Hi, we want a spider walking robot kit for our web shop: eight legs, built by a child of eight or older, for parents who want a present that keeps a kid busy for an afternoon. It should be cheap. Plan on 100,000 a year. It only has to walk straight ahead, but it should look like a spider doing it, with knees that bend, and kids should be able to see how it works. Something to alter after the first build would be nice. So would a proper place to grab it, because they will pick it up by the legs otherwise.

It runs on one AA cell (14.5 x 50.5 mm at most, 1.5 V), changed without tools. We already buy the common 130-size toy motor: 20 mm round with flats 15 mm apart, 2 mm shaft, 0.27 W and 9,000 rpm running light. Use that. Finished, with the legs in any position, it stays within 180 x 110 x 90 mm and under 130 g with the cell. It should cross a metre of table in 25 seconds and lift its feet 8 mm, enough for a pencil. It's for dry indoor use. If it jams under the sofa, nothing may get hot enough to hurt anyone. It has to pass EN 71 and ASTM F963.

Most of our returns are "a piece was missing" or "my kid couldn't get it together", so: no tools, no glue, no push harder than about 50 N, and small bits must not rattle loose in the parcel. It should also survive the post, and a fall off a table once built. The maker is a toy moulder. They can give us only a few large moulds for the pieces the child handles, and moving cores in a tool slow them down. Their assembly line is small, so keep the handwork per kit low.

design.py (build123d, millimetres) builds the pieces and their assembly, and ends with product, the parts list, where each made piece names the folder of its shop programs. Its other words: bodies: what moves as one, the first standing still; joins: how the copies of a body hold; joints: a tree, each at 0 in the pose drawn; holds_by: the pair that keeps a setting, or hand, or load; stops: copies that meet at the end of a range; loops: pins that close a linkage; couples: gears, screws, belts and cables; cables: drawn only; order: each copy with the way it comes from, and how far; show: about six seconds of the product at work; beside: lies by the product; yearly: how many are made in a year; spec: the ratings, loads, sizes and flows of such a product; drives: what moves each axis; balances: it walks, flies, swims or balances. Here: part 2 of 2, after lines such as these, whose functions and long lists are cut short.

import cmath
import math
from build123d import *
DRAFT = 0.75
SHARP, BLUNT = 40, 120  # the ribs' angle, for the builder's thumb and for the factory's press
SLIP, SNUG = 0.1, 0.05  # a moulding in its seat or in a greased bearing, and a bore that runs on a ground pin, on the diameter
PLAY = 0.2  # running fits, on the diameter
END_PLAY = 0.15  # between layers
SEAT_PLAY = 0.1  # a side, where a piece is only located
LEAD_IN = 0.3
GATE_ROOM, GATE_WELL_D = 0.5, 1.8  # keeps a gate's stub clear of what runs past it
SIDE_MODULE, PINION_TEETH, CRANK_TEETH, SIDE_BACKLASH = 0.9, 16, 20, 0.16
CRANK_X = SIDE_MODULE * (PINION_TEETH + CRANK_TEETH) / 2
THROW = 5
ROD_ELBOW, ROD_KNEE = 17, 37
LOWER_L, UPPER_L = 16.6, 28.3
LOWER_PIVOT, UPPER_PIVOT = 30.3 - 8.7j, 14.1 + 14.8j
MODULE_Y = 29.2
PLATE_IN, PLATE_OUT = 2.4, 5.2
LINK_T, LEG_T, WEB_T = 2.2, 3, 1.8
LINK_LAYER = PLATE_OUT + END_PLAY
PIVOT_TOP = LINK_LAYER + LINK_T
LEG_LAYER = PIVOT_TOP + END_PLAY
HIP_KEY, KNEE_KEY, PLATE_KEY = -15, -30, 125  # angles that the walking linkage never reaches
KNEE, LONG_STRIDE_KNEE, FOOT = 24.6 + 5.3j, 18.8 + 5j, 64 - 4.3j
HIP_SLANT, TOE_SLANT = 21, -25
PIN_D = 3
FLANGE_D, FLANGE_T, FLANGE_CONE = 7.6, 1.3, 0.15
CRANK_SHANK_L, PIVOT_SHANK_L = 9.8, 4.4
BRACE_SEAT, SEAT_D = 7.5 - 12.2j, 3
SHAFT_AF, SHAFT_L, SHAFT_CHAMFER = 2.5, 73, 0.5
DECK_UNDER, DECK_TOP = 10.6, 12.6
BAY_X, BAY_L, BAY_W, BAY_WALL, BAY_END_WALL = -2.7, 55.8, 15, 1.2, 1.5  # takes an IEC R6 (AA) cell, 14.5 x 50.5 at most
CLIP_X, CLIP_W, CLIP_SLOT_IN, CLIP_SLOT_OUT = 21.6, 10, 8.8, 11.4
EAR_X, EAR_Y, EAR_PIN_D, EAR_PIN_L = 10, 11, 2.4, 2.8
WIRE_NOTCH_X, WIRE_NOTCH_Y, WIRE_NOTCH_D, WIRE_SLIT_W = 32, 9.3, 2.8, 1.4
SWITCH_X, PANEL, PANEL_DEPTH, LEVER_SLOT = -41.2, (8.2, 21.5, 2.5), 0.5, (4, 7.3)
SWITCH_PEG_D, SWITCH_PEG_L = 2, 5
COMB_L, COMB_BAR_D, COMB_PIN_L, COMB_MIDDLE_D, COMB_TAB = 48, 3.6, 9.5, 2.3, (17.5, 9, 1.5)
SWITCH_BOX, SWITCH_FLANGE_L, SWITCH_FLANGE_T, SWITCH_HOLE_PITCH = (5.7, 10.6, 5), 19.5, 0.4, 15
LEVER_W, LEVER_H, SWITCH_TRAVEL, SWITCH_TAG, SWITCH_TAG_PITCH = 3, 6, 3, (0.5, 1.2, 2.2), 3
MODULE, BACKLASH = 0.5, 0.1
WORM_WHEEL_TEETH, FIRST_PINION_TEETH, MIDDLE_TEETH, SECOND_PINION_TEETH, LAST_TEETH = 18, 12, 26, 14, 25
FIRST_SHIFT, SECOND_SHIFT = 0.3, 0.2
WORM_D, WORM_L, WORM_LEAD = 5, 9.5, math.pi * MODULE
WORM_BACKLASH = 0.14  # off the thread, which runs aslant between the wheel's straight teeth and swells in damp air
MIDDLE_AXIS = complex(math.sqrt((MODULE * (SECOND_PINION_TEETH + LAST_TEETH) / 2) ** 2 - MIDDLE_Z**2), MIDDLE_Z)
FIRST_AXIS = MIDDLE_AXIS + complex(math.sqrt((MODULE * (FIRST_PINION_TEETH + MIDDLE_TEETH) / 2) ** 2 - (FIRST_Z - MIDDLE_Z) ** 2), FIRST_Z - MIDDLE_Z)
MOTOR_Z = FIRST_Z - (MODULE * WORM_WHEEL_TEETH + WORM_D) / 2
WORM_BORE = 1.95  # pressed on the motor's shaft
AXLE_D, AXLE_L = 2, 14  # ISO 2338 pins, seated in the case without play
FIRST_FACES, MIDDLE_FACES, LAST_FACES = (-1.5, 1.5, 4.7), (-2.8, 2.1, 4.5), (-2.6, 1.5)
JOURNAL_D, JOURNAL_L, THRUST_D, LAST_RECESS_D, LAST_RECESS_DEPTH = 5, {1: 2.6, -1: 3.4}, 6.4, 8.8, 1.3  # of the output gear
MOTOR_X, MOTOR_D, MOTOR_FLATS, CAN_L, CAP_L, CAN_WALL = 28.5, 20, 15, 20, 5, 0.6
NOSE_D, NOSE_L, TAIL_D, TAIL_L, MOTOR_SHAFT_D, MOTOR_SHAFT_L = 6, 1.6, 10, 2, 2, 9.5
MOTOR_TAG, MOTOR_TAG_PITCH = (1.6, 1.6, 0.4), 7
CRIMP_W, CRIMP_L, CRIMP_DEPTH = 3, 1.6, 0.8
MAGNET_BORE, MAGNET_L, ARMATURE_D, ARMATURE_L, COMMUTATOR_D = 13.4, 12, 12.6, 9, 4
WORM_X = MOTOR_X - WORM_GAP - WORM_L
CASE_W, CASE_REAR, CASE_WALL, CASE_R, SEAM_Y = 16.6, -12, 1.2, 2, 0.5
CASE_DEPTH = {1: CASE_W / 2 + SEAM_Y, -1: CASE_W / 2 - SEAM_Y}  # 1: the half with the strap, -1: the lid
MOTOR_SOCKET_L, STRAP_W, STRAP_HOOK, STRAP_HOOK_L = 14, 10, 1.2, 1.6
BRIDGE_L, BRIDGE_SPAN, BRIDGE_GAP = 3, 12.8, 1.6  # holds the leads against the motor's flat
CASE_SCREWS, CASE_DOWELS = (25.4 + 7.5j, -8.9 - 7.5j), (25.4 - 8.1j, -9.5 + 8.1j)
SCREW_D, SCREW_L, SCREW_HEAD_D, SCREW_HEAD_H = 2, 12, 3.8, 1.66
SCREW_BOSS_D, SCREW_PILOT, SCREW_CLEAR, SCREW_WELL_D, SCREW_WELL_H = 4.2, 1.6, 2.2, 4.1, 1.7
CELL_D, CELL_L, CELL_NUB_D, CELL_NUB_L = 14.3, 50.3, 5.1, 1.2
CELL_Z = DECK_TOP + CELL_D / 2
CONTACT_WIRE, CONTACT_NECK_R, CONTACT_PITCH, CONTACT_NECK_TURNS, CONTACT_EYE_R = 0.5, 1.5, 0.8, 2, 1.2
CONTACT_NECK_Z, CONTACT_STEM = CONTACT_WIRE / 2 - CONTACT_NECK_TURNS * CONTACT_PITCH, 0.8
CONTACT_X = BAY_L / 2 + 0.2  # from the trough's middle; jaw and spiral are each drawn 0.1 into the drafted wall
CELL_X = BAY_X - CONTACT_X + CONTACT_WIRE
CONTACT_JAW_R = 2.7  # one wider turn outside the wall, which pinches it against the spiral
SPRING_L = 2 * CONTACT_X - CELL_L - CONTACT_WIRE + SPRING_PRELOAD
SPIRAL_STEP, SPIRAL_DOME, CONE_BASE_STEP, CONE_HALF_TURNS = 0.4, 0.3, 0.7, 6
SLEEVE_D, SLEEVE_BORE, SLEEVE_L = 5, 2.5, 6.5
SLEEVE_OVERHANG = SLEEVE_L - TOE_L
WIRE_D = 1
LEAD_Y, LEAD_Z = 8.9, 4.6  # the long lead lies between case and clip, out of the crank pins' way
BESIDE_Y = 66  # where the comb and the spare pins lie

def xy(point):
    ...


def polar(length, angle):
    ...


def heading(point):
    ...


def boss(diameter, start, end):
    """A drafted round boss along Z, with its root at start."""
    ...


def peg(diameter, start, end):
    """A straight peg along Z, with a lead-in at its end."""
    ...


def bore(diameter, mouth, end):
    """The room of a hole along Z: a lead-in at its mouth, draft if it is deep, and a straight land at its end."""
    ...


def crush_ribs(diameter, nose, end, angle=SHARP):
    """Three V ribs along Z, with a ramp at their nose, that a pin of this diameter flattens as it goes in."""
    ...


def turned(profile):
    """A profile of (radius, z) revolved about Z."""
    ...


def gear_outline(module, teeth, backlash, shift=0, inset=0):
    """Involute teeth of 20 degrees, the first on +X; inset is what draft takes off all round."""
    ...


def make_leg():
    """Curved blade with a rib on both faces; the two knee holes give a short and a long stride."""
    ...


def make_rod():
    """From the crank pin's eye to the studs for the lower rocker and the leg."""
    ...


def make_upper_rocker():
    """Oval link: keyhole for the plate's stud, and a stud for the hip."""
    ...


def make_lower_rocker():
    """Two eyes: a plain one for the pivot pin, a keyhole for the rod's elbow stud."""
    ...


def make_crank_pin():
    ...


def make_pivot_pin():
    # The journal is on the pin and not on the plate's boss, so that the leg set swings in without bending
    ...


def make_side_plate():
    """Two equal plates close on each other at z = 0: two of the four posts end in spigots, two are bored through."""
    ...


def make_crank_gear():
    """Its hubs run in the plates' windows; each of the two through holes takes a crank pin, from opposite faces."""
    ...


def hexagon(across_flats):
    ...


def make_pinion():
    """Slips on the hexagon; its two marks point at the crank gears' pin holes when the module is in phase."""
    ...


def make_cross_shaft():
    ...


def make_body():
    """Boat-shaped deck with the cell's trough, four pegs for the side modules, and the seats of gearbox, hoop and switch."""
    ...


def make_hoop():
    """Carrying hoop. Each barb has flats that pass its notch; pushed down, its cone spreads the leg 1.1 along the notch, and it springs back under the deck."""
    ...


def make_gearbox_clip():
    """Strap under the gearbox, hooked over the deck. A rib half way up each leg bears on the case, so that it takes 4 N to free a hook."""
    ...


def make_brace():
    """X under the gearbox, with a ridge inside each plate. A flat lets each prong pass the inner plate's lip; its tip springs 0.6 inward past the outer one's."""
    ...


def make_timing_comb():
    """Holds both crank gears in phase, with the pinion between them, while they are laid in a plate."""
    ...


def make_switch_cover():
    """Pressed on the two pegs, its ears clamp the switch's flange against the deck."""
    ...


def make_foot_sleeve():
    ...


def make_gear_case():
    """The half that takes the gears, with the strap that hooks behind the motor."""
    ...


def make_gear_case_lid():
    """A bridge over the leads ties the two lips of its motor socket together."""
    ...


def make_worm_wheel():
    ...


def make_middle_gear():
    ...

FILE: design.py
def make_output_gear():
    """Its long hubs run in the case, so that the hexagon's corners rub nowhere; ribs on three flats keep the shaft from sliding.

    The hub in the lid carries the gate on its end, so a shoulder takes the thrust on that side.
    """
    middle = sum(LAST_FACES) / 2
    with BuildPart() as gear:
        with BuildSketch(Plane.XY.offset(LAST_FACES[0])):
            add(gear_outline(MODULE, LAST_TEETH, BACKLASH, -SECOND_SHIFT))
        extrude(amount=LAST_FACES[1] - LAST_FACES[0])
        for face, way in zip(LAST_FACES, (-1, 1)):
            end = way * (CASE_DEPTH[way] - CASE_WALL - END_PLAY - (GATE_ROOM if way < 0 else 0))
            web = face - way * LAST_RECESS_DEPTH
            add(boss(LAST_RECESS_D, face, web), mode=Mode.SUBTRACT)
            add(peg(JOURNAL_D, web, end))
            if way < 0:
                add(boss(THRUST_D, web, CASE_WALL + JOURNAL_L[way] + END_PLAY - CASE_DEPTH[way]))
            add(bore(SHAFT_AF + LEAD_IN, end, end - way * 1.5 * LEAD_IN), mode=Mode.SUBTRACT)
            with BuildSketch(Plane.XY.offset(middle)):
                add(hexagon(SHAFT_AF + SLIP))
            extrude(amount=end - middle, taper=-DRAFT / 1.5, mode=Mode.SUBTRACT)
            add(crush_ribs(SHAFT_AF, face, middle, BLUNT))
    return gear.part


def worm_bore():
    """Straight, so that it grips the motor's shaft over its whole length."""
    r = WORM_BORE / 2
    with BuildPart() as room:
        add(turned([(0, 0), (r, 0), (r, WORM_L - LEAD_IN), (r + LEAD_IN, WORM_L), (0, WORM_L)]))
        add(crush_ribs(MOTOR_SHAFT_D, WORM_L - 1, 0, BLUNT), mode=Mode.SUBTRACT)
    return room.part


def make_worm():
    """Single start, right-handed; the groove crosses +X under the worm wheel's axis."""
    tip_r, root_r, slope = WORM_D / 2 + MODULE, WORM_D / 2 - 1.25 * MODULE, math.tan(math.radians(20))
    first = (FIRST_AXIS.real - WORM_X) % WORM_LEAD - 2 * WORM_LEAD

    def half_gap(r):
        return WORM_LEAD / 4 + WORM_BACKLASH / 2 + (r - WORM_D / 2) * slope

    with BuildPart() as groove:
        with BuildLine() as turn:
            Helix(WORM_LEAD, WORM_LEAD, WORM_D / 2)
        with BuildSketch(Plane.XZ):
            Polygon((root_r, -half_gap(root_r)), (tip_r + 0.1, -half_gap(tip_r + 0.1)), (tip_r + 0.1, half_gap(tip_r + 0.1)), (root_r, half_gap(root_r)), align=None)
        sweep(path=turn.line, is_frenet=True)
    with BuildPart() as worm:
        Cylinder(tip_r, WORM_L, rotation=(0, 0, 45), align=(Align.CENTER, Align.CENTER, Align.MIN))
        for k in range(int(WORM_L / WORM_LEAD) + 3):
            with Locations((0, 0, first + k * WORM_LEAD)):
                add(groove.part, mode=Mode.SUBTRACT)
        add(worm_bore(), mode=Mode.SUBTRACT)
    return worm.part


def contact_program(spring):
    """A contact's wire from its eye inward, as half turns of (radius, pitch)."""
    neck = [(CONTACT_JAW_R, 0), ((CONTACT_JAW_R + CONTACT_NECK_R) / 2, 0)] + [(CONTACT_NECK_R, CONTACT_PITCH)] * 2 * CONTACT_NECK_TURNS
    if not spring:
        pitches = [2 * SPIRAL_DOME, 0, -2 * SPIRAL_DOME] + [0] * 5
        return neck + [(CONTACT_NECK_R + SPIRAL_STEP * k, pitch) for k, pitch in enumerate(pitches, 1)]
    base = [(CONTACT_NECK_R + CONE_BASE_STEP * k, 0) for k in range(1, 5)]
    pitches = [2 * (SPRING_L - CONTACT_WIRE) / CONE_HALF_TURNS] * CONE_HALF_TURNS + [0]
    return neck + base + [(base[-1][0] - SPIRAL_STEP * k, pitch) for k, pitch in enumerate(pitches)]


def contact_start():
    """The free end of a contact's eye."""
    return Vector(CONTACT_JAW_R - CONTACT_EYE_R, -CONTACT_EYE_R, CONTACT_NECK_Z - CONTACT_STEM)


def contact(spring):
    """Coiled wire: an eye for the lead, a jaw, a neck that sits in the end wall's slot, and a spiral on the wall's inside, z = 0."""
    x, z, way, r, start = CONTACT_JAW_R, CONTACT_NECK_Z, 1, CONTACT_EYE_R, contact_start()
    with BuildPart() as coil:
        with BuildLine() as wire:
            eye = ThreePointArc(start, start + Vector(0, 0, -2 * r), start + Vector(r, 0, -r))
            stem = Line(eye @ 1, (x, -r, z - r))
            TangentArc(stem @ 1, (x, 0, z), tangent=(0, 0, 1))
            for radius, pitch in contact_program(spring):
                TangentArc((x, 0, z), (x - 2 * way * radius, 0, z + pitch / 2), tangent=(0, way, 0))
                x, z, way = x - 2 * way * radius, z + pitch / 2, -way
        with BuildSketch(Plane(start, z_dir=eye % 0)):
            Circle(CONTACT_WIRE / 2)
        sweep(path=Wire(wire.edges()))
    return coil.part


def make_plus_contact():
    return contact(spring=False)


def make_minus_contact():
    return contact(spring=True)


# Bought parts


def motor_section(wall=0):
    with BuildSketch() as section:
        Circle(MOTOR_D / 2 - wall)
        Rectangle(MOTOR_D, MOTOR_FLATS - 2 * wall, mode=Mode.INTERSECT)
    return section.sketch


def make_motor_can():
    """With its two magnets, the front bush and two tabs crimped into the end cap; the front face is z = 0, and the motor lies toward +Z."""
    with BuildPart() as can:
        extrude(motor_section(), amount=CAN_L)
        fillet(can.edges().group_by(Axis.Z)[0], 0.8)
        add(peg(NOSE_D, 0, -NOSE_L))
        with BuildSketch(Plane.XY.offset(CAN_WALL + 0.4)):
            add(motor_section(CAN_WALL))
        extrude(amount=CAN_L, mode=Mode.SUBTRACT)
        with BuildSketch(Plane.XY.offset((CAN_L - MAGNET_L) / 2)):
            add(motor_section(CAN_WALL))
            Circle(MAGNET_BORE / 2, mode=Mode.SUBTRACT)
            Rectangle(MAGNET_BORE / 2, MOTOR_D, mode=Mode.SUBTRACT)
        extrude(amount=MAGNET_L)
        with BuildSketch(Plane.XY.offset(CAN_L)):
            with PolarLocations(MOTOR_D / 2 - CRIMP_DEPTH, 2):
                Rectangle(CAN_WALL, CRIMP_W - PLAY, align=(Align.MIN, Align.CENTER))
        extrude(amount=CRIMP_L)
        Cylinder((MOTOR_SHAFT_D + SNUG) / 2, CAN_L, mode=Mode.SUBTRACT)
    return can.part


def make_motor_end_cap():
    """With the rear bush and two solder tags."""
    with BuildPart() as cap:
        with BuildSketch(Plane.XY.offset(CAN_L)):
            add(motor_section())
        extrude(amount=CAP_L)
        fillet(cap.edges().group_by(Axis.Z)[-1], 0.6)
        add(peg(TAIL_D, CAN_L + CAP_L, CAN_L + CAP_L + TAIL_L))
        with BuildSketch(Plane.XY.offset(CAN_L)):
            with PolarLocations(MOTOR_D / 2, 2):
                Rectangle(2 * CRIMP_DEPTH, CRIMP_W)
        extrude(amount=CAP_L, mode=Mode.SUBTRACT)
        with BuildSketch(Plane.XY.offset(CAN_L)):
            add(motor_section(1.5))
        extrude(amount=CAP_L - 1.5, mode=Mode.SUBTRACT)
        Cylinder((MOTOR_SHAFT_D + SNUG) / 2, 4 * CAN_L, mode=Mode.SUBTRACT)
        with Locations(*[(way * MOTOR_TAG_PITCH / 2, -MOTOR_FLATS / 2, CAN_L + CAP_L / 2) for way in (1, -1)]):
            Box(*MOTOR_TAG, align=(Align.CENTER, Align.MAX, Align.CENTER))
    return cap.part


def make_motor_rotor():
    """Shaft, three-pole armature and commutator."""
    start = (CAN_L - ARMATURE_L) / 2
    with BuildPart() as rotor:
        add(peg(MOTOR_SHAFT_D, CAN_L + CAP_L + TAIL_L + 0.5, -MOTOR_SHAFT_L))
        with BuildSketch(Plane.XY.offset(start)):
            Circle(ARMATURE_D / 2)
            with PolarLocations(ARMATURE_D / 2, 3):
                SlotOverall(ARMATURE_D / 2, 1.6, mode=Mode.SUBTRACT)
        extrude(amount=ARMATURE_L)
        add(peg(COMMUTATOR_D, start, CAN_WALL + 0.5))
        add(peg(COMMUTATOR_D, start, CAN_L + CAP_L - 1.6))
    return rotor.part


def make_switch():
    """The flange's upper face is z = 0."""
    with BuildPart() as switch:
        with BuildSketch():
            RectangleRounded(SWITCH_BOX[0], SWITCH_FLANGE_L, 2)
            with GridLocations(0, SWITCH_HOLE_PITCH, 1, 2):
                Circle(SWITCH_PEG_D / 2 + SEAT_PLAY, mode=Mode.SUBTRACT)
        extrude(amount=-SWITCH_FLANGE_T)
        Box(*SWITCH_BOX, align=(Align.CENTER, Align.CENTER, Align.MAX))
        Box(LEVER_W + 0.1, LEVER_W + SWITCH_TRAVEL, 2, mode=Mode.SUBTRACT)
        with Locations((0, 0, -2)):
            Box(LEVER_W + 1.1, LEVER_W + SWITCH_TRAVEL + 2.4, 2.1, mode=Mode.SUBTRACT)
        with Locations((0, 0, -SWITCH_BOX[2])):
            with GridLocations(0, SWITCH_TAG_PITCH, 1, 3):
                Box(*SWITCH_TAG, align=(Align.CENTER, Align.CENTER, Align.MAX))
    return switch.part


def make_switch_slider():
    with BuildPart() as slider:
        with Locations((0, 0, -2)):
            Box(LEVER_W + 1, LEVER_W + 2, 2)
            Box(LEVER_W, LEVER_W, LEVER_H + 2, align=(Align.CENTER, Align.CENTER, Align.MIN))
        chamfer(slider.edges().group_by(Axis.Z)[-1], LEAD_IN)
    return slider.part


def make_cell():
    r, shoulder = CELL_D / 2, CELL_L - CELL_NUB_L
    return turned([(0, 0), (r - 0.4, 0), (r, 0.5), (r, shoulder - 0.5), (r - 0.4, shoulder), (CELL_NUB_D / 2, shoulder), (CELL_NUB_D / 2, CELL_L), (0, CELL_L)])


def make_axle():
    r = AXLE_D / 2
    return turned([(0, 0), (r - 0.2, 0), (r, 0.2), (r, AXLE_L - 0.2), (r - 0.2, AXLE_L), (0, AXLE_L)])


def make_case_screw():
    r, head_r = SCREW_D / 2, SCREW_HEAD_D / 2
    with BuildPart() as screw:
        add(turned([(0, -SCREW_L), (0.2, -SCREW_L), (r, 1.6 - SCREW_L), (r, 0), (head_r, 0), (head_r, 0.96), (1.3, SCREW_HEAD_H), (0, SCREW_HEAD_H)]))
        with BuildSketch(Plane.XY.offset(SCREW_HEAD_H)):
            Rectangle(2, 0.45)
            Rectangle(0.45, 2)
        extrude(amount=-0.9, mode=Mode.SUBTRACT)
    return screw.part




def meet(a, reach_a, b, reach_b):
    """The point at these distances from a and b, left of the line from a to b."""
    span = abs(b - a)
    along = (reach_a**2 - reach_b**2 + span**2) / (2 * span)
    return a + (b - a) / span * complex(along, math.sqrt(reach_a**2 - along**2))


def linkage(crank_angle):
    """The pivots of a front leg, its lean, and the lower end of its sleeve."""
    pin = CRANK_X + polar(THROW, crank_angle)
    elbow = meet(pin, ROD_ELBOW, LOWER_PIVOT, LOWER_L)
    knee = pin + (elbow - pin) * ROD_KNEE / ROD_ELBOW
    hip = meet(UPPER_PIVOT, UPPER_L, knee, abs(KNEE))
    lean = (knee - hip) / KNEE
    down = lean * polar(1, TOE_SLANT)
    return dict(pin=pin, elbow=elbow, knee=knee, hip=hip, lean=lean, down=down, sole=hip + lean * FOOT + down * SLEEVE_OVERHANG)


POSE = {1: linkage(180), -1: linkage(0)}
SHAFT_Z = max(abs(p["down"].real) * SLEEVE_D / 2 - p["sole"].imag for p in POSE.values())
SIDES, FACES, ENDS = {-1: "right", 1: "left"}, {1: "outer", -1: "inner"}, {1: "front", -1: "rear"}
CRANKS = [(side, end) for side in SIDES for end in ENDS]
LEGS = [(side, face, end) for side in SIDES for face in FACES for end in ENDS]


def spot(point, y=0, end=1):
    """A side-view point in the robot's frame."""
    return [end * point.real, y, SHAFT_Z + point.imag]


def on_leg(leg, point, layer, along=1, normal=None):
    """A piece's place in one of the legs' layers: its X along the given way, its Z away from the plate."""
    side, face, end = leg
    return Plane(spot(point, side * (MODULE_Y + face * layer), end), (end * along.real, 0, along.imag), (0, normal or side * face, 0)).location


def sleeve_place(leg):
    side, face, end = leg
    pose = POSE[face]
    return Plane(spot(pose["sole"], side * (MODULE_Y + face * (LEG_LAYER + LEG_T / 2)), end), (0, 1, 0), (-end * pose["down"].real, 0, -pose["down"].imag)).location


def lying(x, thickness, shank_l):
    """A spare pin on the floor, on its flange and its tip."""
    flange = thickness + 2 * END_PLAY + FLANGE_CONE
    tilt = math.degrees(math.atan((FLANGE_D - PIN_D) / 2 / (flange + shank_l - LEAD_IN)))
    return Pos(x, BESIDE_Y, 0) * Rot(90 - tilt, 0, 0) * Pos(0, FLANGE_D / 2, -flange)


def in_mesh(angle, teeth, toward, other_teeth):
    """The angle of a gear that lies in this direction from one whose first tooth stands at angle."""
    return toward + 180 + 180 / other_teeth + (toward - angle) * teeth / other_teeth


MIDDLE_ANGLE = in_mesh(0, LAST_TEETH, heading(MIDDLE_AXIS), SECOND_PINION_TEETH)
FIRST_ANGLE = in_mesh(MIDDLE_ANGLE, MIDDLE_TEETH, heading(FIRST_AXIS - MIDDLE_AXIS), FIRST_PINION_TEETH)
MOTOR_ANGLE = -(FIRST_ANGLE + 90) * WORM_WHEEL_TEETH

if __name__ == "__main__":
    leg, rod, upper_rocker, lower_rocker, sleeve = make_leg(), make_rod(), make_upper_rocker(), make_lower_rocker(), make_foot_sleeve()
    plate, crank_gear, pinion, crank_pin, pivot_pin = make_side_plate(), make_crank_gear(), make_pinion(), make_crank_pin(), make_pivot_pin()
    axle, screw = make_axle(), make_case_screw()
    frame = Pos(0, 0, SHAFT_Z)
    gearbox = Pos(0, SEAM_Y, SHAFT_Z) * Rot(90, 0, 0)
    motor = Plane(spot(complex(MOTOR_X, MOTOR_Z), SEAM_Y), (0, 0, 1), (1, 0, 0)).location
    switch = frame * Pos(SWITCH_X, 0, DECK_UNDER)
    assembly = Compound(children=[
        frame * make_body(),  # Body-1
        frame * make_hoop(),  # Hoop-1
        frame * Pos(CLIP_X, 0, 0) * make_gearbox_clip(),  # Gearbox clip-1
        frame * Pos(0, 0, BRACE_SEAT.imag) * make_brace(),  # Brace-1
        switch * make_switch(),  # Switch-1
        switch * Pos(0, -SWITCH_TRAVEL / 2, 0) * make_switch_slider(),  # Switch slider-1
        switch * Pos(0, 0, -SWITCH_FLANGE_T) * make_switch_cover(),  # Switch cover-1
        frame * Pos(CELL_X + CELL_L, 0, CELL_Z) * Rot(0, -90, 0) * make_cell(),  # Cell-1
        frame * Pos(BAY_X - CONTACT_X, 0, CELL_Z) * Rot(0, 90, 0) * make_plus_contact(),  # Plus contact-1
        frame * Pos(BAY_X + CONTACT_X, 0, CELL_Z) * Rot(0, -90, 0) * make_minus_contact(),  # Minus contact-1
        gearbox * make_gear_case(),  # Gear case-1
        gearbox * make_gear_case_lid(),  # Gear case lid-1
        *[gearbox * Pos(*xy(at), SCREW_WELL_H - CASE_DEPTH[-1]) * Rot(180, 0, 0) * screw for at in CASE_SCREWS],  # Case screw
        *[gearbox * Pos(*xy(at), SEAM_Y - AXLE_L / 2) * axle for at in (FIRST_AXIS, MIDDLE_AXIS)],  # Axle
        motor * make_motor_can(),  # Motor can-1
        motor * make_motor_end_cap(),  # Motor end cap-1
        motor * Rot(0, 0, MOTOR_ANGLE) * make_motor_rotor(),  # Motor rotor-1
        motor * Pos(0, 0, WORM_X - MOTOR_X) * Rot(0, 0, MOTOR_ANGLE) * make_worm(),  # Worm-1
        gearbox * Pos(*xy(FIRST_AXIS)) * Rot(0, 0, FIRST_ANGLE) * make_worm_wheel(),  # Worm wheel-1
        gearbox * Pos(*xy(MIDDLE_AXIS)) * Rot(0, 0, MIDDLE_ANGLE) * make_middle_gear(),  # Middle gear-1
        gearbox * make_output_gear(),  # Output gear-1
        frame * Rot(90, 0, 0) * make_cross_shaft(),  # Cross shaft-1
        *[on_leg((side, face, 1), 0j, 0, -side * face) * plate for side in SIDES for face in FACES],  # Side plate
        *[on_leg((side, 1, 1), 0j, 0) * pinion for side in SIDES],  # Pinion
        *[on_leg((side, 1, end), CRANK_X, 0) * crank_gear for side, end in CRANKS],  # Crank gear
        *[on_leg(at, POSE[at[1]]["hip"], LEG_LAYER + LEG_T / 2, POSE[at[1]]["lean"], -at[2]) * leg for at in LEGS],  # Leg
        *[on_leg(at, POSE[at[1]]["pin"], LINK_LAYER, POSE[at[1]]["knee"] - POSE[at[1]]["pin"]) * rod for at in LEGS],  # Rod
        *[on_leg(at, UPPER_PIVOT, LINK_LAYER, POSE[at[1]]["hip"] - UPPER_PIVOT) * upper_rocker for at in LEGS],  # Upper rocker
        *[on_leg(at, LOWER_PIVOT, LEG_LAYER + LEG_T / 2, POSE[at[1]]["elbow"] - LOWER_PIVOT) * lower_rocker for at in LEGS],  # Lower rocker
        *[sleeve_place(at) * sleeve for at in LEGS],  # Foot sleeve
        *[on_leg(at, POSE[at[1]]["pin"], PLATE_OUT) * crank_pin for at in LEGS],  # Crank pin
        *[on_leg(at, LOWER_PIVOT, PIVOT_TOP) * pivot_pin for at in LEGS],  # Pivot pin
        lying(COMB_L / 2 + 10, LINK_T, CRANK_SHANK_L) * crank_pin,  # Crank pin-9
        lying(COMB_L / 2 + 22, LEG_T, PIVOT_SHANK_L) * pivot_pin,  # Pivot pin-9
        Pos(0, BESIDE_Y, COMB_BAR_D / 2) * make_timing_comb(),  # Timing comb-1
    ])

ACROSS = [0, 1, 0]
BLUE, SMOKE, GREEN = "#5a60dc translucent plastic", "#a09a92 translucent plastic", "#8ee61e plastic"
MOTOR = "brushed DC motor, 130 frame, 1.5 V, 0.18 A and 9000 rpm running light"
SWITCH = "slide switch, SS12F15 outline, silver contacts, 6 V DC 3 A"  # for the stalled motor
GEAR_RATIO = WORM_WHEEL_TEETH * MIDDLE_TEETH / FIRST_PINION_TEETH * LAST_TEETH / SECOND_PINION_TEETH
MOTOR_RPM, MOTOR_RATED, MOTOR_STALL = 9000, 0.0006, 0.0025  # N m
WORM_FRICTION, SPUR_EFFICIENCY = 0.1, 0.9  # nylon on acetal, and a spur stage with its bearings, all in silicone grease
LEAD_ANGLE = math.atan(MODULE / WORM_D)
GEAR_EFFICIENCY = math.tan(LEAD_ANGLE) / math.tan(LEAD_ANGLE + math.atan(WORM_FRICTION / math.cos(math.radians(20)))) * SPUR_EFFICIENCY**2
LEFT_OVER = ["Timing comb-1", "Crank pin-9", "Pivot pin-9"]
CRANK_TURN = 360 * CRANK_TEETH / PINION_TEETH  # degrees of the cross shaft
SWITCH_TAG_Z = DECK_UNDER - SWITCH_BOX[2] - SWITCH_TAG[2] / 2
MOTOR_TAG_X, MOTOR_TAG_Y = MOTOR_X + CAN_L + CAP_L / 2, SEAM_Y + MOTOR_FLATS / 2 + MOTOR_TAG[1] / 2
BRIDGE_X = MOTOR_X + MOTOR_SOCKET_L - BRIDGE_L / 2
CONTACT_EYE_X, CONTACT_EYE_Z = CONTACT_X - CONTACT_NECK_Z + CONTACT_STEM + CONTACT_EYE_R, CONTACT_JAW_R - CONTACT_EYE_R


def made(name, material, finish, **more):
    return name, {"folder": name.lower().replace(" ", "_"), "material": material, "finish": finish, **more}


def leg_name(leg):
    side, face, end = leg
    return f"{SIDES[side]} {FACES[face]} {ENDS[end]}"


def crank_name(side, end):
    return f"{SIDES[side]} {ENDS[end]} crank"


def copy(piece, leg):
    return f"{piece}-{LEGS.index(leg) + 1}"


def plate_of(side, face):
    return f"Side plate-{2 * list(SIDES).index(side) + list(FACES).index(face) + 1}"


def pinion_of(side):
    return f"Pinion-{list(SIDES).index(side) + 1}"


def crank_of(side, end):
    return f"Crank gear-{CRANKS.index((side, end)) + 1}"


def pivot(leg, point, layer):
    side, face, end = leg
    return spot(point, side * (MODULE_Y + face * layer), end)


def hinge(name, on, at, axis=ACROSS):
    return {"name": name, "type": "hinge", "on": on, "moves": name, "at": at, "axis": axis}


def leg_joints(leg):
    side, face, end = leg
    name, pose, near, far = leg_name(leg), POSE[face], LINK_LAYER + LINK_T / 2, LEG_LAYER + LEG_T / 2
    return [hinge(f"{name} rod", crank_name(side, end), pivot(leg, pose["pin"], near)),
            hinge(f"{name} leg", f"{name} rod", pivot(leg, pose["knee"], far)),
            hinge(f"{name} upper rocker", "frame", pivot(leg, UPPER_PIVOT, near)),
            hinge(f"{name} lower rocker", "frame", pivot(leg, LOWER_PIVOT, far))]


def leg_loops(leg):
    name, pose, far = leg_name(leg), POSE[leg[1]], LEG_LAYER + LEG_T / 2
    return [{"between": [f"{name} rod", f"{name} lower rocker"], "at": pivot(leg, pose["elbow"], far), "axis": ACROSS},
            {"between": [f"{name} upper rocker", f"{name} leg"], "at": pivot(leg, pose["hip"], far), "axis": ACROSS}]


def leg_steps(leg):
    """A leg set is twisted together, twisted onto the plate's stud, and pinned."""
    side, face, end = leg
    pose, outward, inward = POSE[face], [0, side * face, 0], [0, -side * face, 0]
    lean, rod, upper, lower = (heading(way) for way in (pose["lean"], pose["knee"] - pose["pin"], pose["hip"] - UPPER_PIVOT, pose["elbow"] - LOWER_PIVOT))

    def twist(piece, about, angle, way):
        return {"put": [piece], "from": way, "travel": 8, "turn": {"at": pivot(leg, about, LEG_LAYER), "axis": [0, -end, 0], "angle": angle}}

    return [{"group": leg_name(leg), "steps": [
                {"put": [copy("Leg", leg)]},
                twist(copy("Upper rocker", leg), pose["hip"], lean + HIP_KEY - upper, inward),
                twist(copy("Rod", leg), pose["knee"], lean + KNEE_KEY + 180 - rod, inward),
                twist(copy("Lower rocker", leg), pose["elbow"], rod - lower, outward)]},
            twist("@" + leg_name(leg), UPPER_PIVOT, PLATE_KEY - upper, outward),
            {"put": [copy("Pivot pin", leg), copy("Crank pin", leg)], "from": outward, "travel": 16}]


def module_steps(side):
    outward = [0, side, 0]
    return [{"group": f"{SIDES[side]} module", "steps": [
                {"put": [plate_of(side, -1)]},
                {"put": [crank_of(side, end) for end in ENDS], "from": outward, "travel": 14},
                {"put": [pinion_of(side)], "from": outward, "travel": 14},
                {"put": [plate_of(side, 1)], "from": outward, "travel": 14},
                *[step for leg in LEGS if leg[0] == side for step in leg_steps(leg)]]},
            {"put": [f"@{SIDES[side]} module"], "from": outward, "travel": 30}]


def lead(colour, *points):
    return {"d": WIRE_D, "finish": f"{colour} plastic", "through": [["frame", [x, y, SHAFT_Z + z], list(way)] for (x, y, z), way in points]}


product = {
    "name": "Spider robot kit",
    "yearly": 100000,
    "pieces": dict([
        *[made(name, "ABS", SMOKE) for name in ("Leg", "Rod", "Upper rocker", "Lower rocker")],
        *[made(name, "ABS", BLUE) for name in ("Body", "Hoop", "Gearbox clip", "Brace", "Switch cover", "Side plate", "Pinion", "Crank gear", "Crank pin", "Pivot pin", "Timing comb")],
        *[made(name, "ABS", "clear") for name in ("Gear case", "Gear case lid")],
        *[made(name, "acetal (POM)", GREEN) for name in ("Worm wheel", "Middle gear", "Output gear")],
        made("Worm", "PA6", "white plastic"),
        made("Cross shaft", "free-cutting steel 11SMn30", "nickel"),  # no lead added: a child can touch its ends
        *[made(name, "spring steel", "nickel", flexible=True) for name in ("Plus contact", "Minus contact")],
        made("Foot sleeve", "silicone", "#ff1f8a rubber"),
        ("Motor can", {"bought": MOTOR, "material": "steel", "finish": "zinc steel", "grams": 10}),
        ("Motor end cap", {"bought": MOTOR, "material": "PA6", "finish": "#f0ead8 plastic", "grams": 1}),
        ("Motor rotor", {"bought": MOTOR, "material": "steel", "finish": "steel", "grams": 6}),
        ("Switch", {"bought": SWITCH, "material": "steel", "finish": "blackened steel", "grams": 0.8}),
        ("Switch slider", {"bought": SWITCH, "material": "PA6", "finish": "black plastic", "grams": 0.1}),
        ("Cell", {"bought": "CELL AA", "finish": "chrome", "grams": 23}),
        ("Axle", {"bought": f"ISO2338 {AXLE_D}x{AXLE_L}"}),
        ("Case screw", {"bought": f"TAPPING {SCREW_D}x{SCREW_L}"}),
    ]),
    "bodies": {
        "frame": ["Body-1"],
        "cross shaft": ["Cross shaft-1", "Output gear-1", *map(pinion_of, SIDES)],
        "middle gear": ["Middle gear-1"],
        "worm wheel": ["Worm wheel-1"],
        "motor": ["Motor rotor-1", "Worm-1"],
        "switch": ["Switch slider-1"],
        **{crank_name(side, end): [crank_of(side, end), *[copy("Crank pin", (side, face, end)) for face in FACES]] for side, end in CRANKS},
        **{f"{leg_name(at)} {piece.lower()}": [copy(piece, at)] for at in LEGS for piece in ("Rod", "Upper rocker", "Lower rocker")},
        **{f"{leg_name(at)} leg": [copy("Leg", at), copy("Foot sleeve", at)] for at in LEGS},
    },
    "joins": [
        ["Hoop-1", "Body-1", "snap"],
        ["Gearbox clip-1", "Body-1", "snap"],
        ["Cell-1", "Body-1", "snap"],
        ["Switch cover-1", "Body-1", "press"],
        *[[f"{pole} contact-1", "Body-1", "snap"] for pole in ("Plus", "Minus")],  # each neck clicks in under its slot's nubs
        ["Worm-1", "Motor rotor-1", "press"],
        ["Output gear-1", "Cross shaft-1", "press"],
        *[[plate_of(side, 1), plate_of(side, -1), "press"] for side in SIDES],
        *[[plate_of(side, -1), "Body-1", "press"] for side in SIDES],
        *[["Brace-1", plate_of(side, 1), "snap"] for side in SIDES],
        *[[copy("Crank pin", at), crank_of(at[0], at[2]), "press"] for at in LEGS],
        *[[copy("Pivot pin", at), plate_of(*at[:2]), "press"] for at in LEGS],
        *[[copy("Foot sleeve", at), copy("Leg", at), "press"] for at in LEGS],
    ],
    "joints": [
        hinge("cross shaft", "frame", spot(0j)),
        hinge("middle gear", "frame", spot(MIDDLE_AXIS)),
        hinge("worm wheel", "frame", spot(FIRST_AXIS)),
        hinge("motor", "frame", spot(complex(MOTOR_X, MOTOR_Z), SEAM_Y), [1, 0, 0]),
        {"name": "switch", "type": "slide", "on": "frame", "moves": "switch", "at": spot(complex(SWITCH_X, DECK_UNDER), -SWITCH_TRAVEL / 2), "axis": ACROSS,
         "range": [0, SWITCH_TRAVEL], "holds_by": ["Switch slider-1", "Switch-1"]},
        *[hinge(crank_name(side, end), "frame", spot(CRANK_X + 0j, side * MODULE_Y, end)) for side, end in CRANKS],
        *[joint for at in LEGS for joint in leg_joints(at)],
    ],
    "stops": [{"joint": "switch", "at": at, "between": ["Switch slider-1", "Switch-1"]} for at in (0, SWITCH_TRAVEL)],
    "loops": [loop for at in LEGS for loop in leg_loops(at)],
    "couples": [
        {"follows": "middle gear", "drive": "cross shaft", "ratio": -LAST_TEETH / SECOND_PINION_TEETH, "between": ["Middle gear-1", "Output gear-1"]},
        {"follows": "worm wheel", "drive": "middle gear", "ratio": -MIDDLE_TEETH / FIRST_PINION_TEETH, "between": ["Worm wheel-1", "Middle gear-1"]},
        {"follows": "motor", "drive": "worm wheel", "ratio": WORM_WHEEL_TEETH, "between": ["Worm-1", "Worm wheel-1"]},
        *[{"follows": crank_name(side, end), "drive": "cross shaft", "ratio": -PINION_TEETH / CRANK_TEETH, "between": [crank_of(side, end), pinion_of(side)]} for side, end in CRANKS],
    ],
    # The speed is that of running light; at the rated torque it is a quarter less. With dry legs, lifting the body at each step asks 0.016 N m for a moment.
    "drives": [{"joint": "cross shaft", "by": ["Motor can-1", "Motor rotor-1"], "speed": round(6 * MOTOR_RPM / GEAR_RATIO),
                "rated": round(MOTOR_RATED * GEAR_RATIO * GEAR_EFFICIENCY, 3), "peak": round(MOTOR_STALL * GEAR_RATIO * GEAR_EFFICIENCY, 3)}],
    "balances": True,  # it walks, always on four feet or more: 43 mm a crank turn, or 66 with the knees in their other holes

    # One rail: the AA cell, 1.5 V; 0.18 A running light, 0.4 A walking and about 2 A stalled, on 0.14 mm2 leads.
    # Plus contact, red lead, 3 A slide switch (the only stop), red lead, motor, black lead, minus contact. No board, sensor or brake.
    "cables": [
        lead("red", ((BAY_X - CONTACT_EYE_X, -CONTACT_EYE_R, CELL_Z - CONTACT_EYE_Z), (0, 1, 0.2)), ((-33.5, 8, 18.5), (0, 1, -0.2)), ((-33.5, 14, 11.6), (0, 0, -1)),
             ((-32.5, 9, 5), (0, -1, -0.2)), ((-38, SWITCH_TAG_PITCH, SWITCH_TAG_Z), (-1, 0, 0)), ((SWITCH_X, SWITCH_TAG_PITCH, SWITCH_TAG_Z), (-1, 0, 0))),
        lead("red", ((SWITCH_X, 0, SWITCH_TAG_Z), (1, 0, 0)), ((-34, 0, SWITCH_TAG_Z), (1, 0, 0)), ((CASE_REAR - 3, LEAD_Y, LEAD_Z), (1, 0, 0)), ((EAR_X, LEAD_Y, LEAD_Z), (1, 0, 0)),
             ((CLIP_X + CLIP_W / 2 + 1, LEAD_Y, LEAD_Z), (1, 0, 0)), ((BRIDGE_X, LEAD_Y, MOTOR_Z - 1), (1, 0, -0.5)),
             ((MOTOR_TAG_X, MOTOR_TAG_Y, MOTOR_Z - MOTOR_TAG_PITCH / 2), (1, 0, 0))),
        lead("black", ((MOTOR_TAG_X, MOTOR_TAG_Y, MOTOR_Z + MOTOR_TAG_PITCH / 2), (-1, 0, 0)), ((BRIDGE_X, LEAD_Y, MOTOR_Z + MOTOR_TAG_PITCH / 2), (-1, 0, 0.1)),
             ((WIRE_NOTCH_X, WIRE_NOTCH_Y, DECK_UNDER), (0, 0, 1)), ((WIRE_NOTCH_X, WIRE_NOTCH_Y, 16), (0, 0, 1)), ((BAY_X + CONTACT_EYE_X, -CONTACT_EYE_R, CELL_Z + CONTACT_EYE_Z), (0, -1, 0))),
    ],
    "order": [
        {"put": ["Body-1"]},
        {"put": ["Switch-1", "Switch slider-1"], "from": [0, 0, -1], "travel": 12},
        {"put": ["Switch cover-1"], "from": [0, 0, -1], "travel": 12},
        {"group": "gearbox", "steps": [
            {"put": ["Gear case-1"]},
            {"put": ["Axle-1", "Axle-2"], "from": ACROSS, "travel": 18},
            {"put": ["Middle gear-1"], "from": ACROSS, "travel": 18},
            {"put": ["Worm wheel-1"], "from": ACROSS, "travel": 18},
            {"group": "output", "steps": [{"put": ["Cross shaft-1"]}, {"put": ["Output gear-1"], "from": ACROSS, "travel": 42}]},
            {"put": ["@output"], "from": ACROSS, "travel": 48},
            {"group": "motor", "steps": [{"put": ["Motor can-1", "Motor end cap-1", "Motor rotor-1"]}, {"put": ["Worm-1"], "from": [-1, 0, 0], "travel": 12}]},
            {"put": ["@motor"], "from": ACROSS, "travel": 20},
            # Worm, teeth, axles and journals get 0.2 g of silicone grease before the lid goes on
            {"put": ["Gear case lid-1"], "from": ACROSS, "travel": 42},
            {"put": ["Case screw-1", "Case screw-2"], "from": ACROSS, "travel": 16}]},
        {"put": ["@gearbox"], "from": [0, 0, -1], "travel": 12},
        {"put": ["Gearbox clip-1"], "from": [0, 0, -1], "travel": 32},
        {"put": ["Plus contact-1", "Minus contact-1"], "from": [0, 0, 1], "travel": 16},
        *[step for side in SIDES for step in module_steps(side)],
        {"put": ["Brace-1"], "from": [0, 0, -1], "travel": 8},
        *[{"put": [copy("Foot sleeve", at)], "from": [at[2] * POSE[at[1]]["down"].real, 0, POSE[at[1]]["down"].imag], "travel": 9} for at in LEGS],
        {"put": ["Cell-1"], "from": [0, 0, 1], "travel": 18},
        {"put": ["Hoop-1"], "from": [0, 0, 1], "travel": 22},
        {"put": LEFT_OVER, "from": [0, 0, 1], "travel": 10},
    ],
    "beside": LEFT_OVER,
    "show": [
        {"move": {"switch": SWITCH_TRAVEL}, "seconds": 0.5},
        {"move": {"cross shaft": 4 * CRANK_TURN}, "seconds": 5, "steady": True},
        {"move": {"switch": 0}, "seconds": 0.5},
    ],
    "spec": {"grams": 110, "size": [140, 105, None], "volts": 1.5, "watts": 0.27},
}
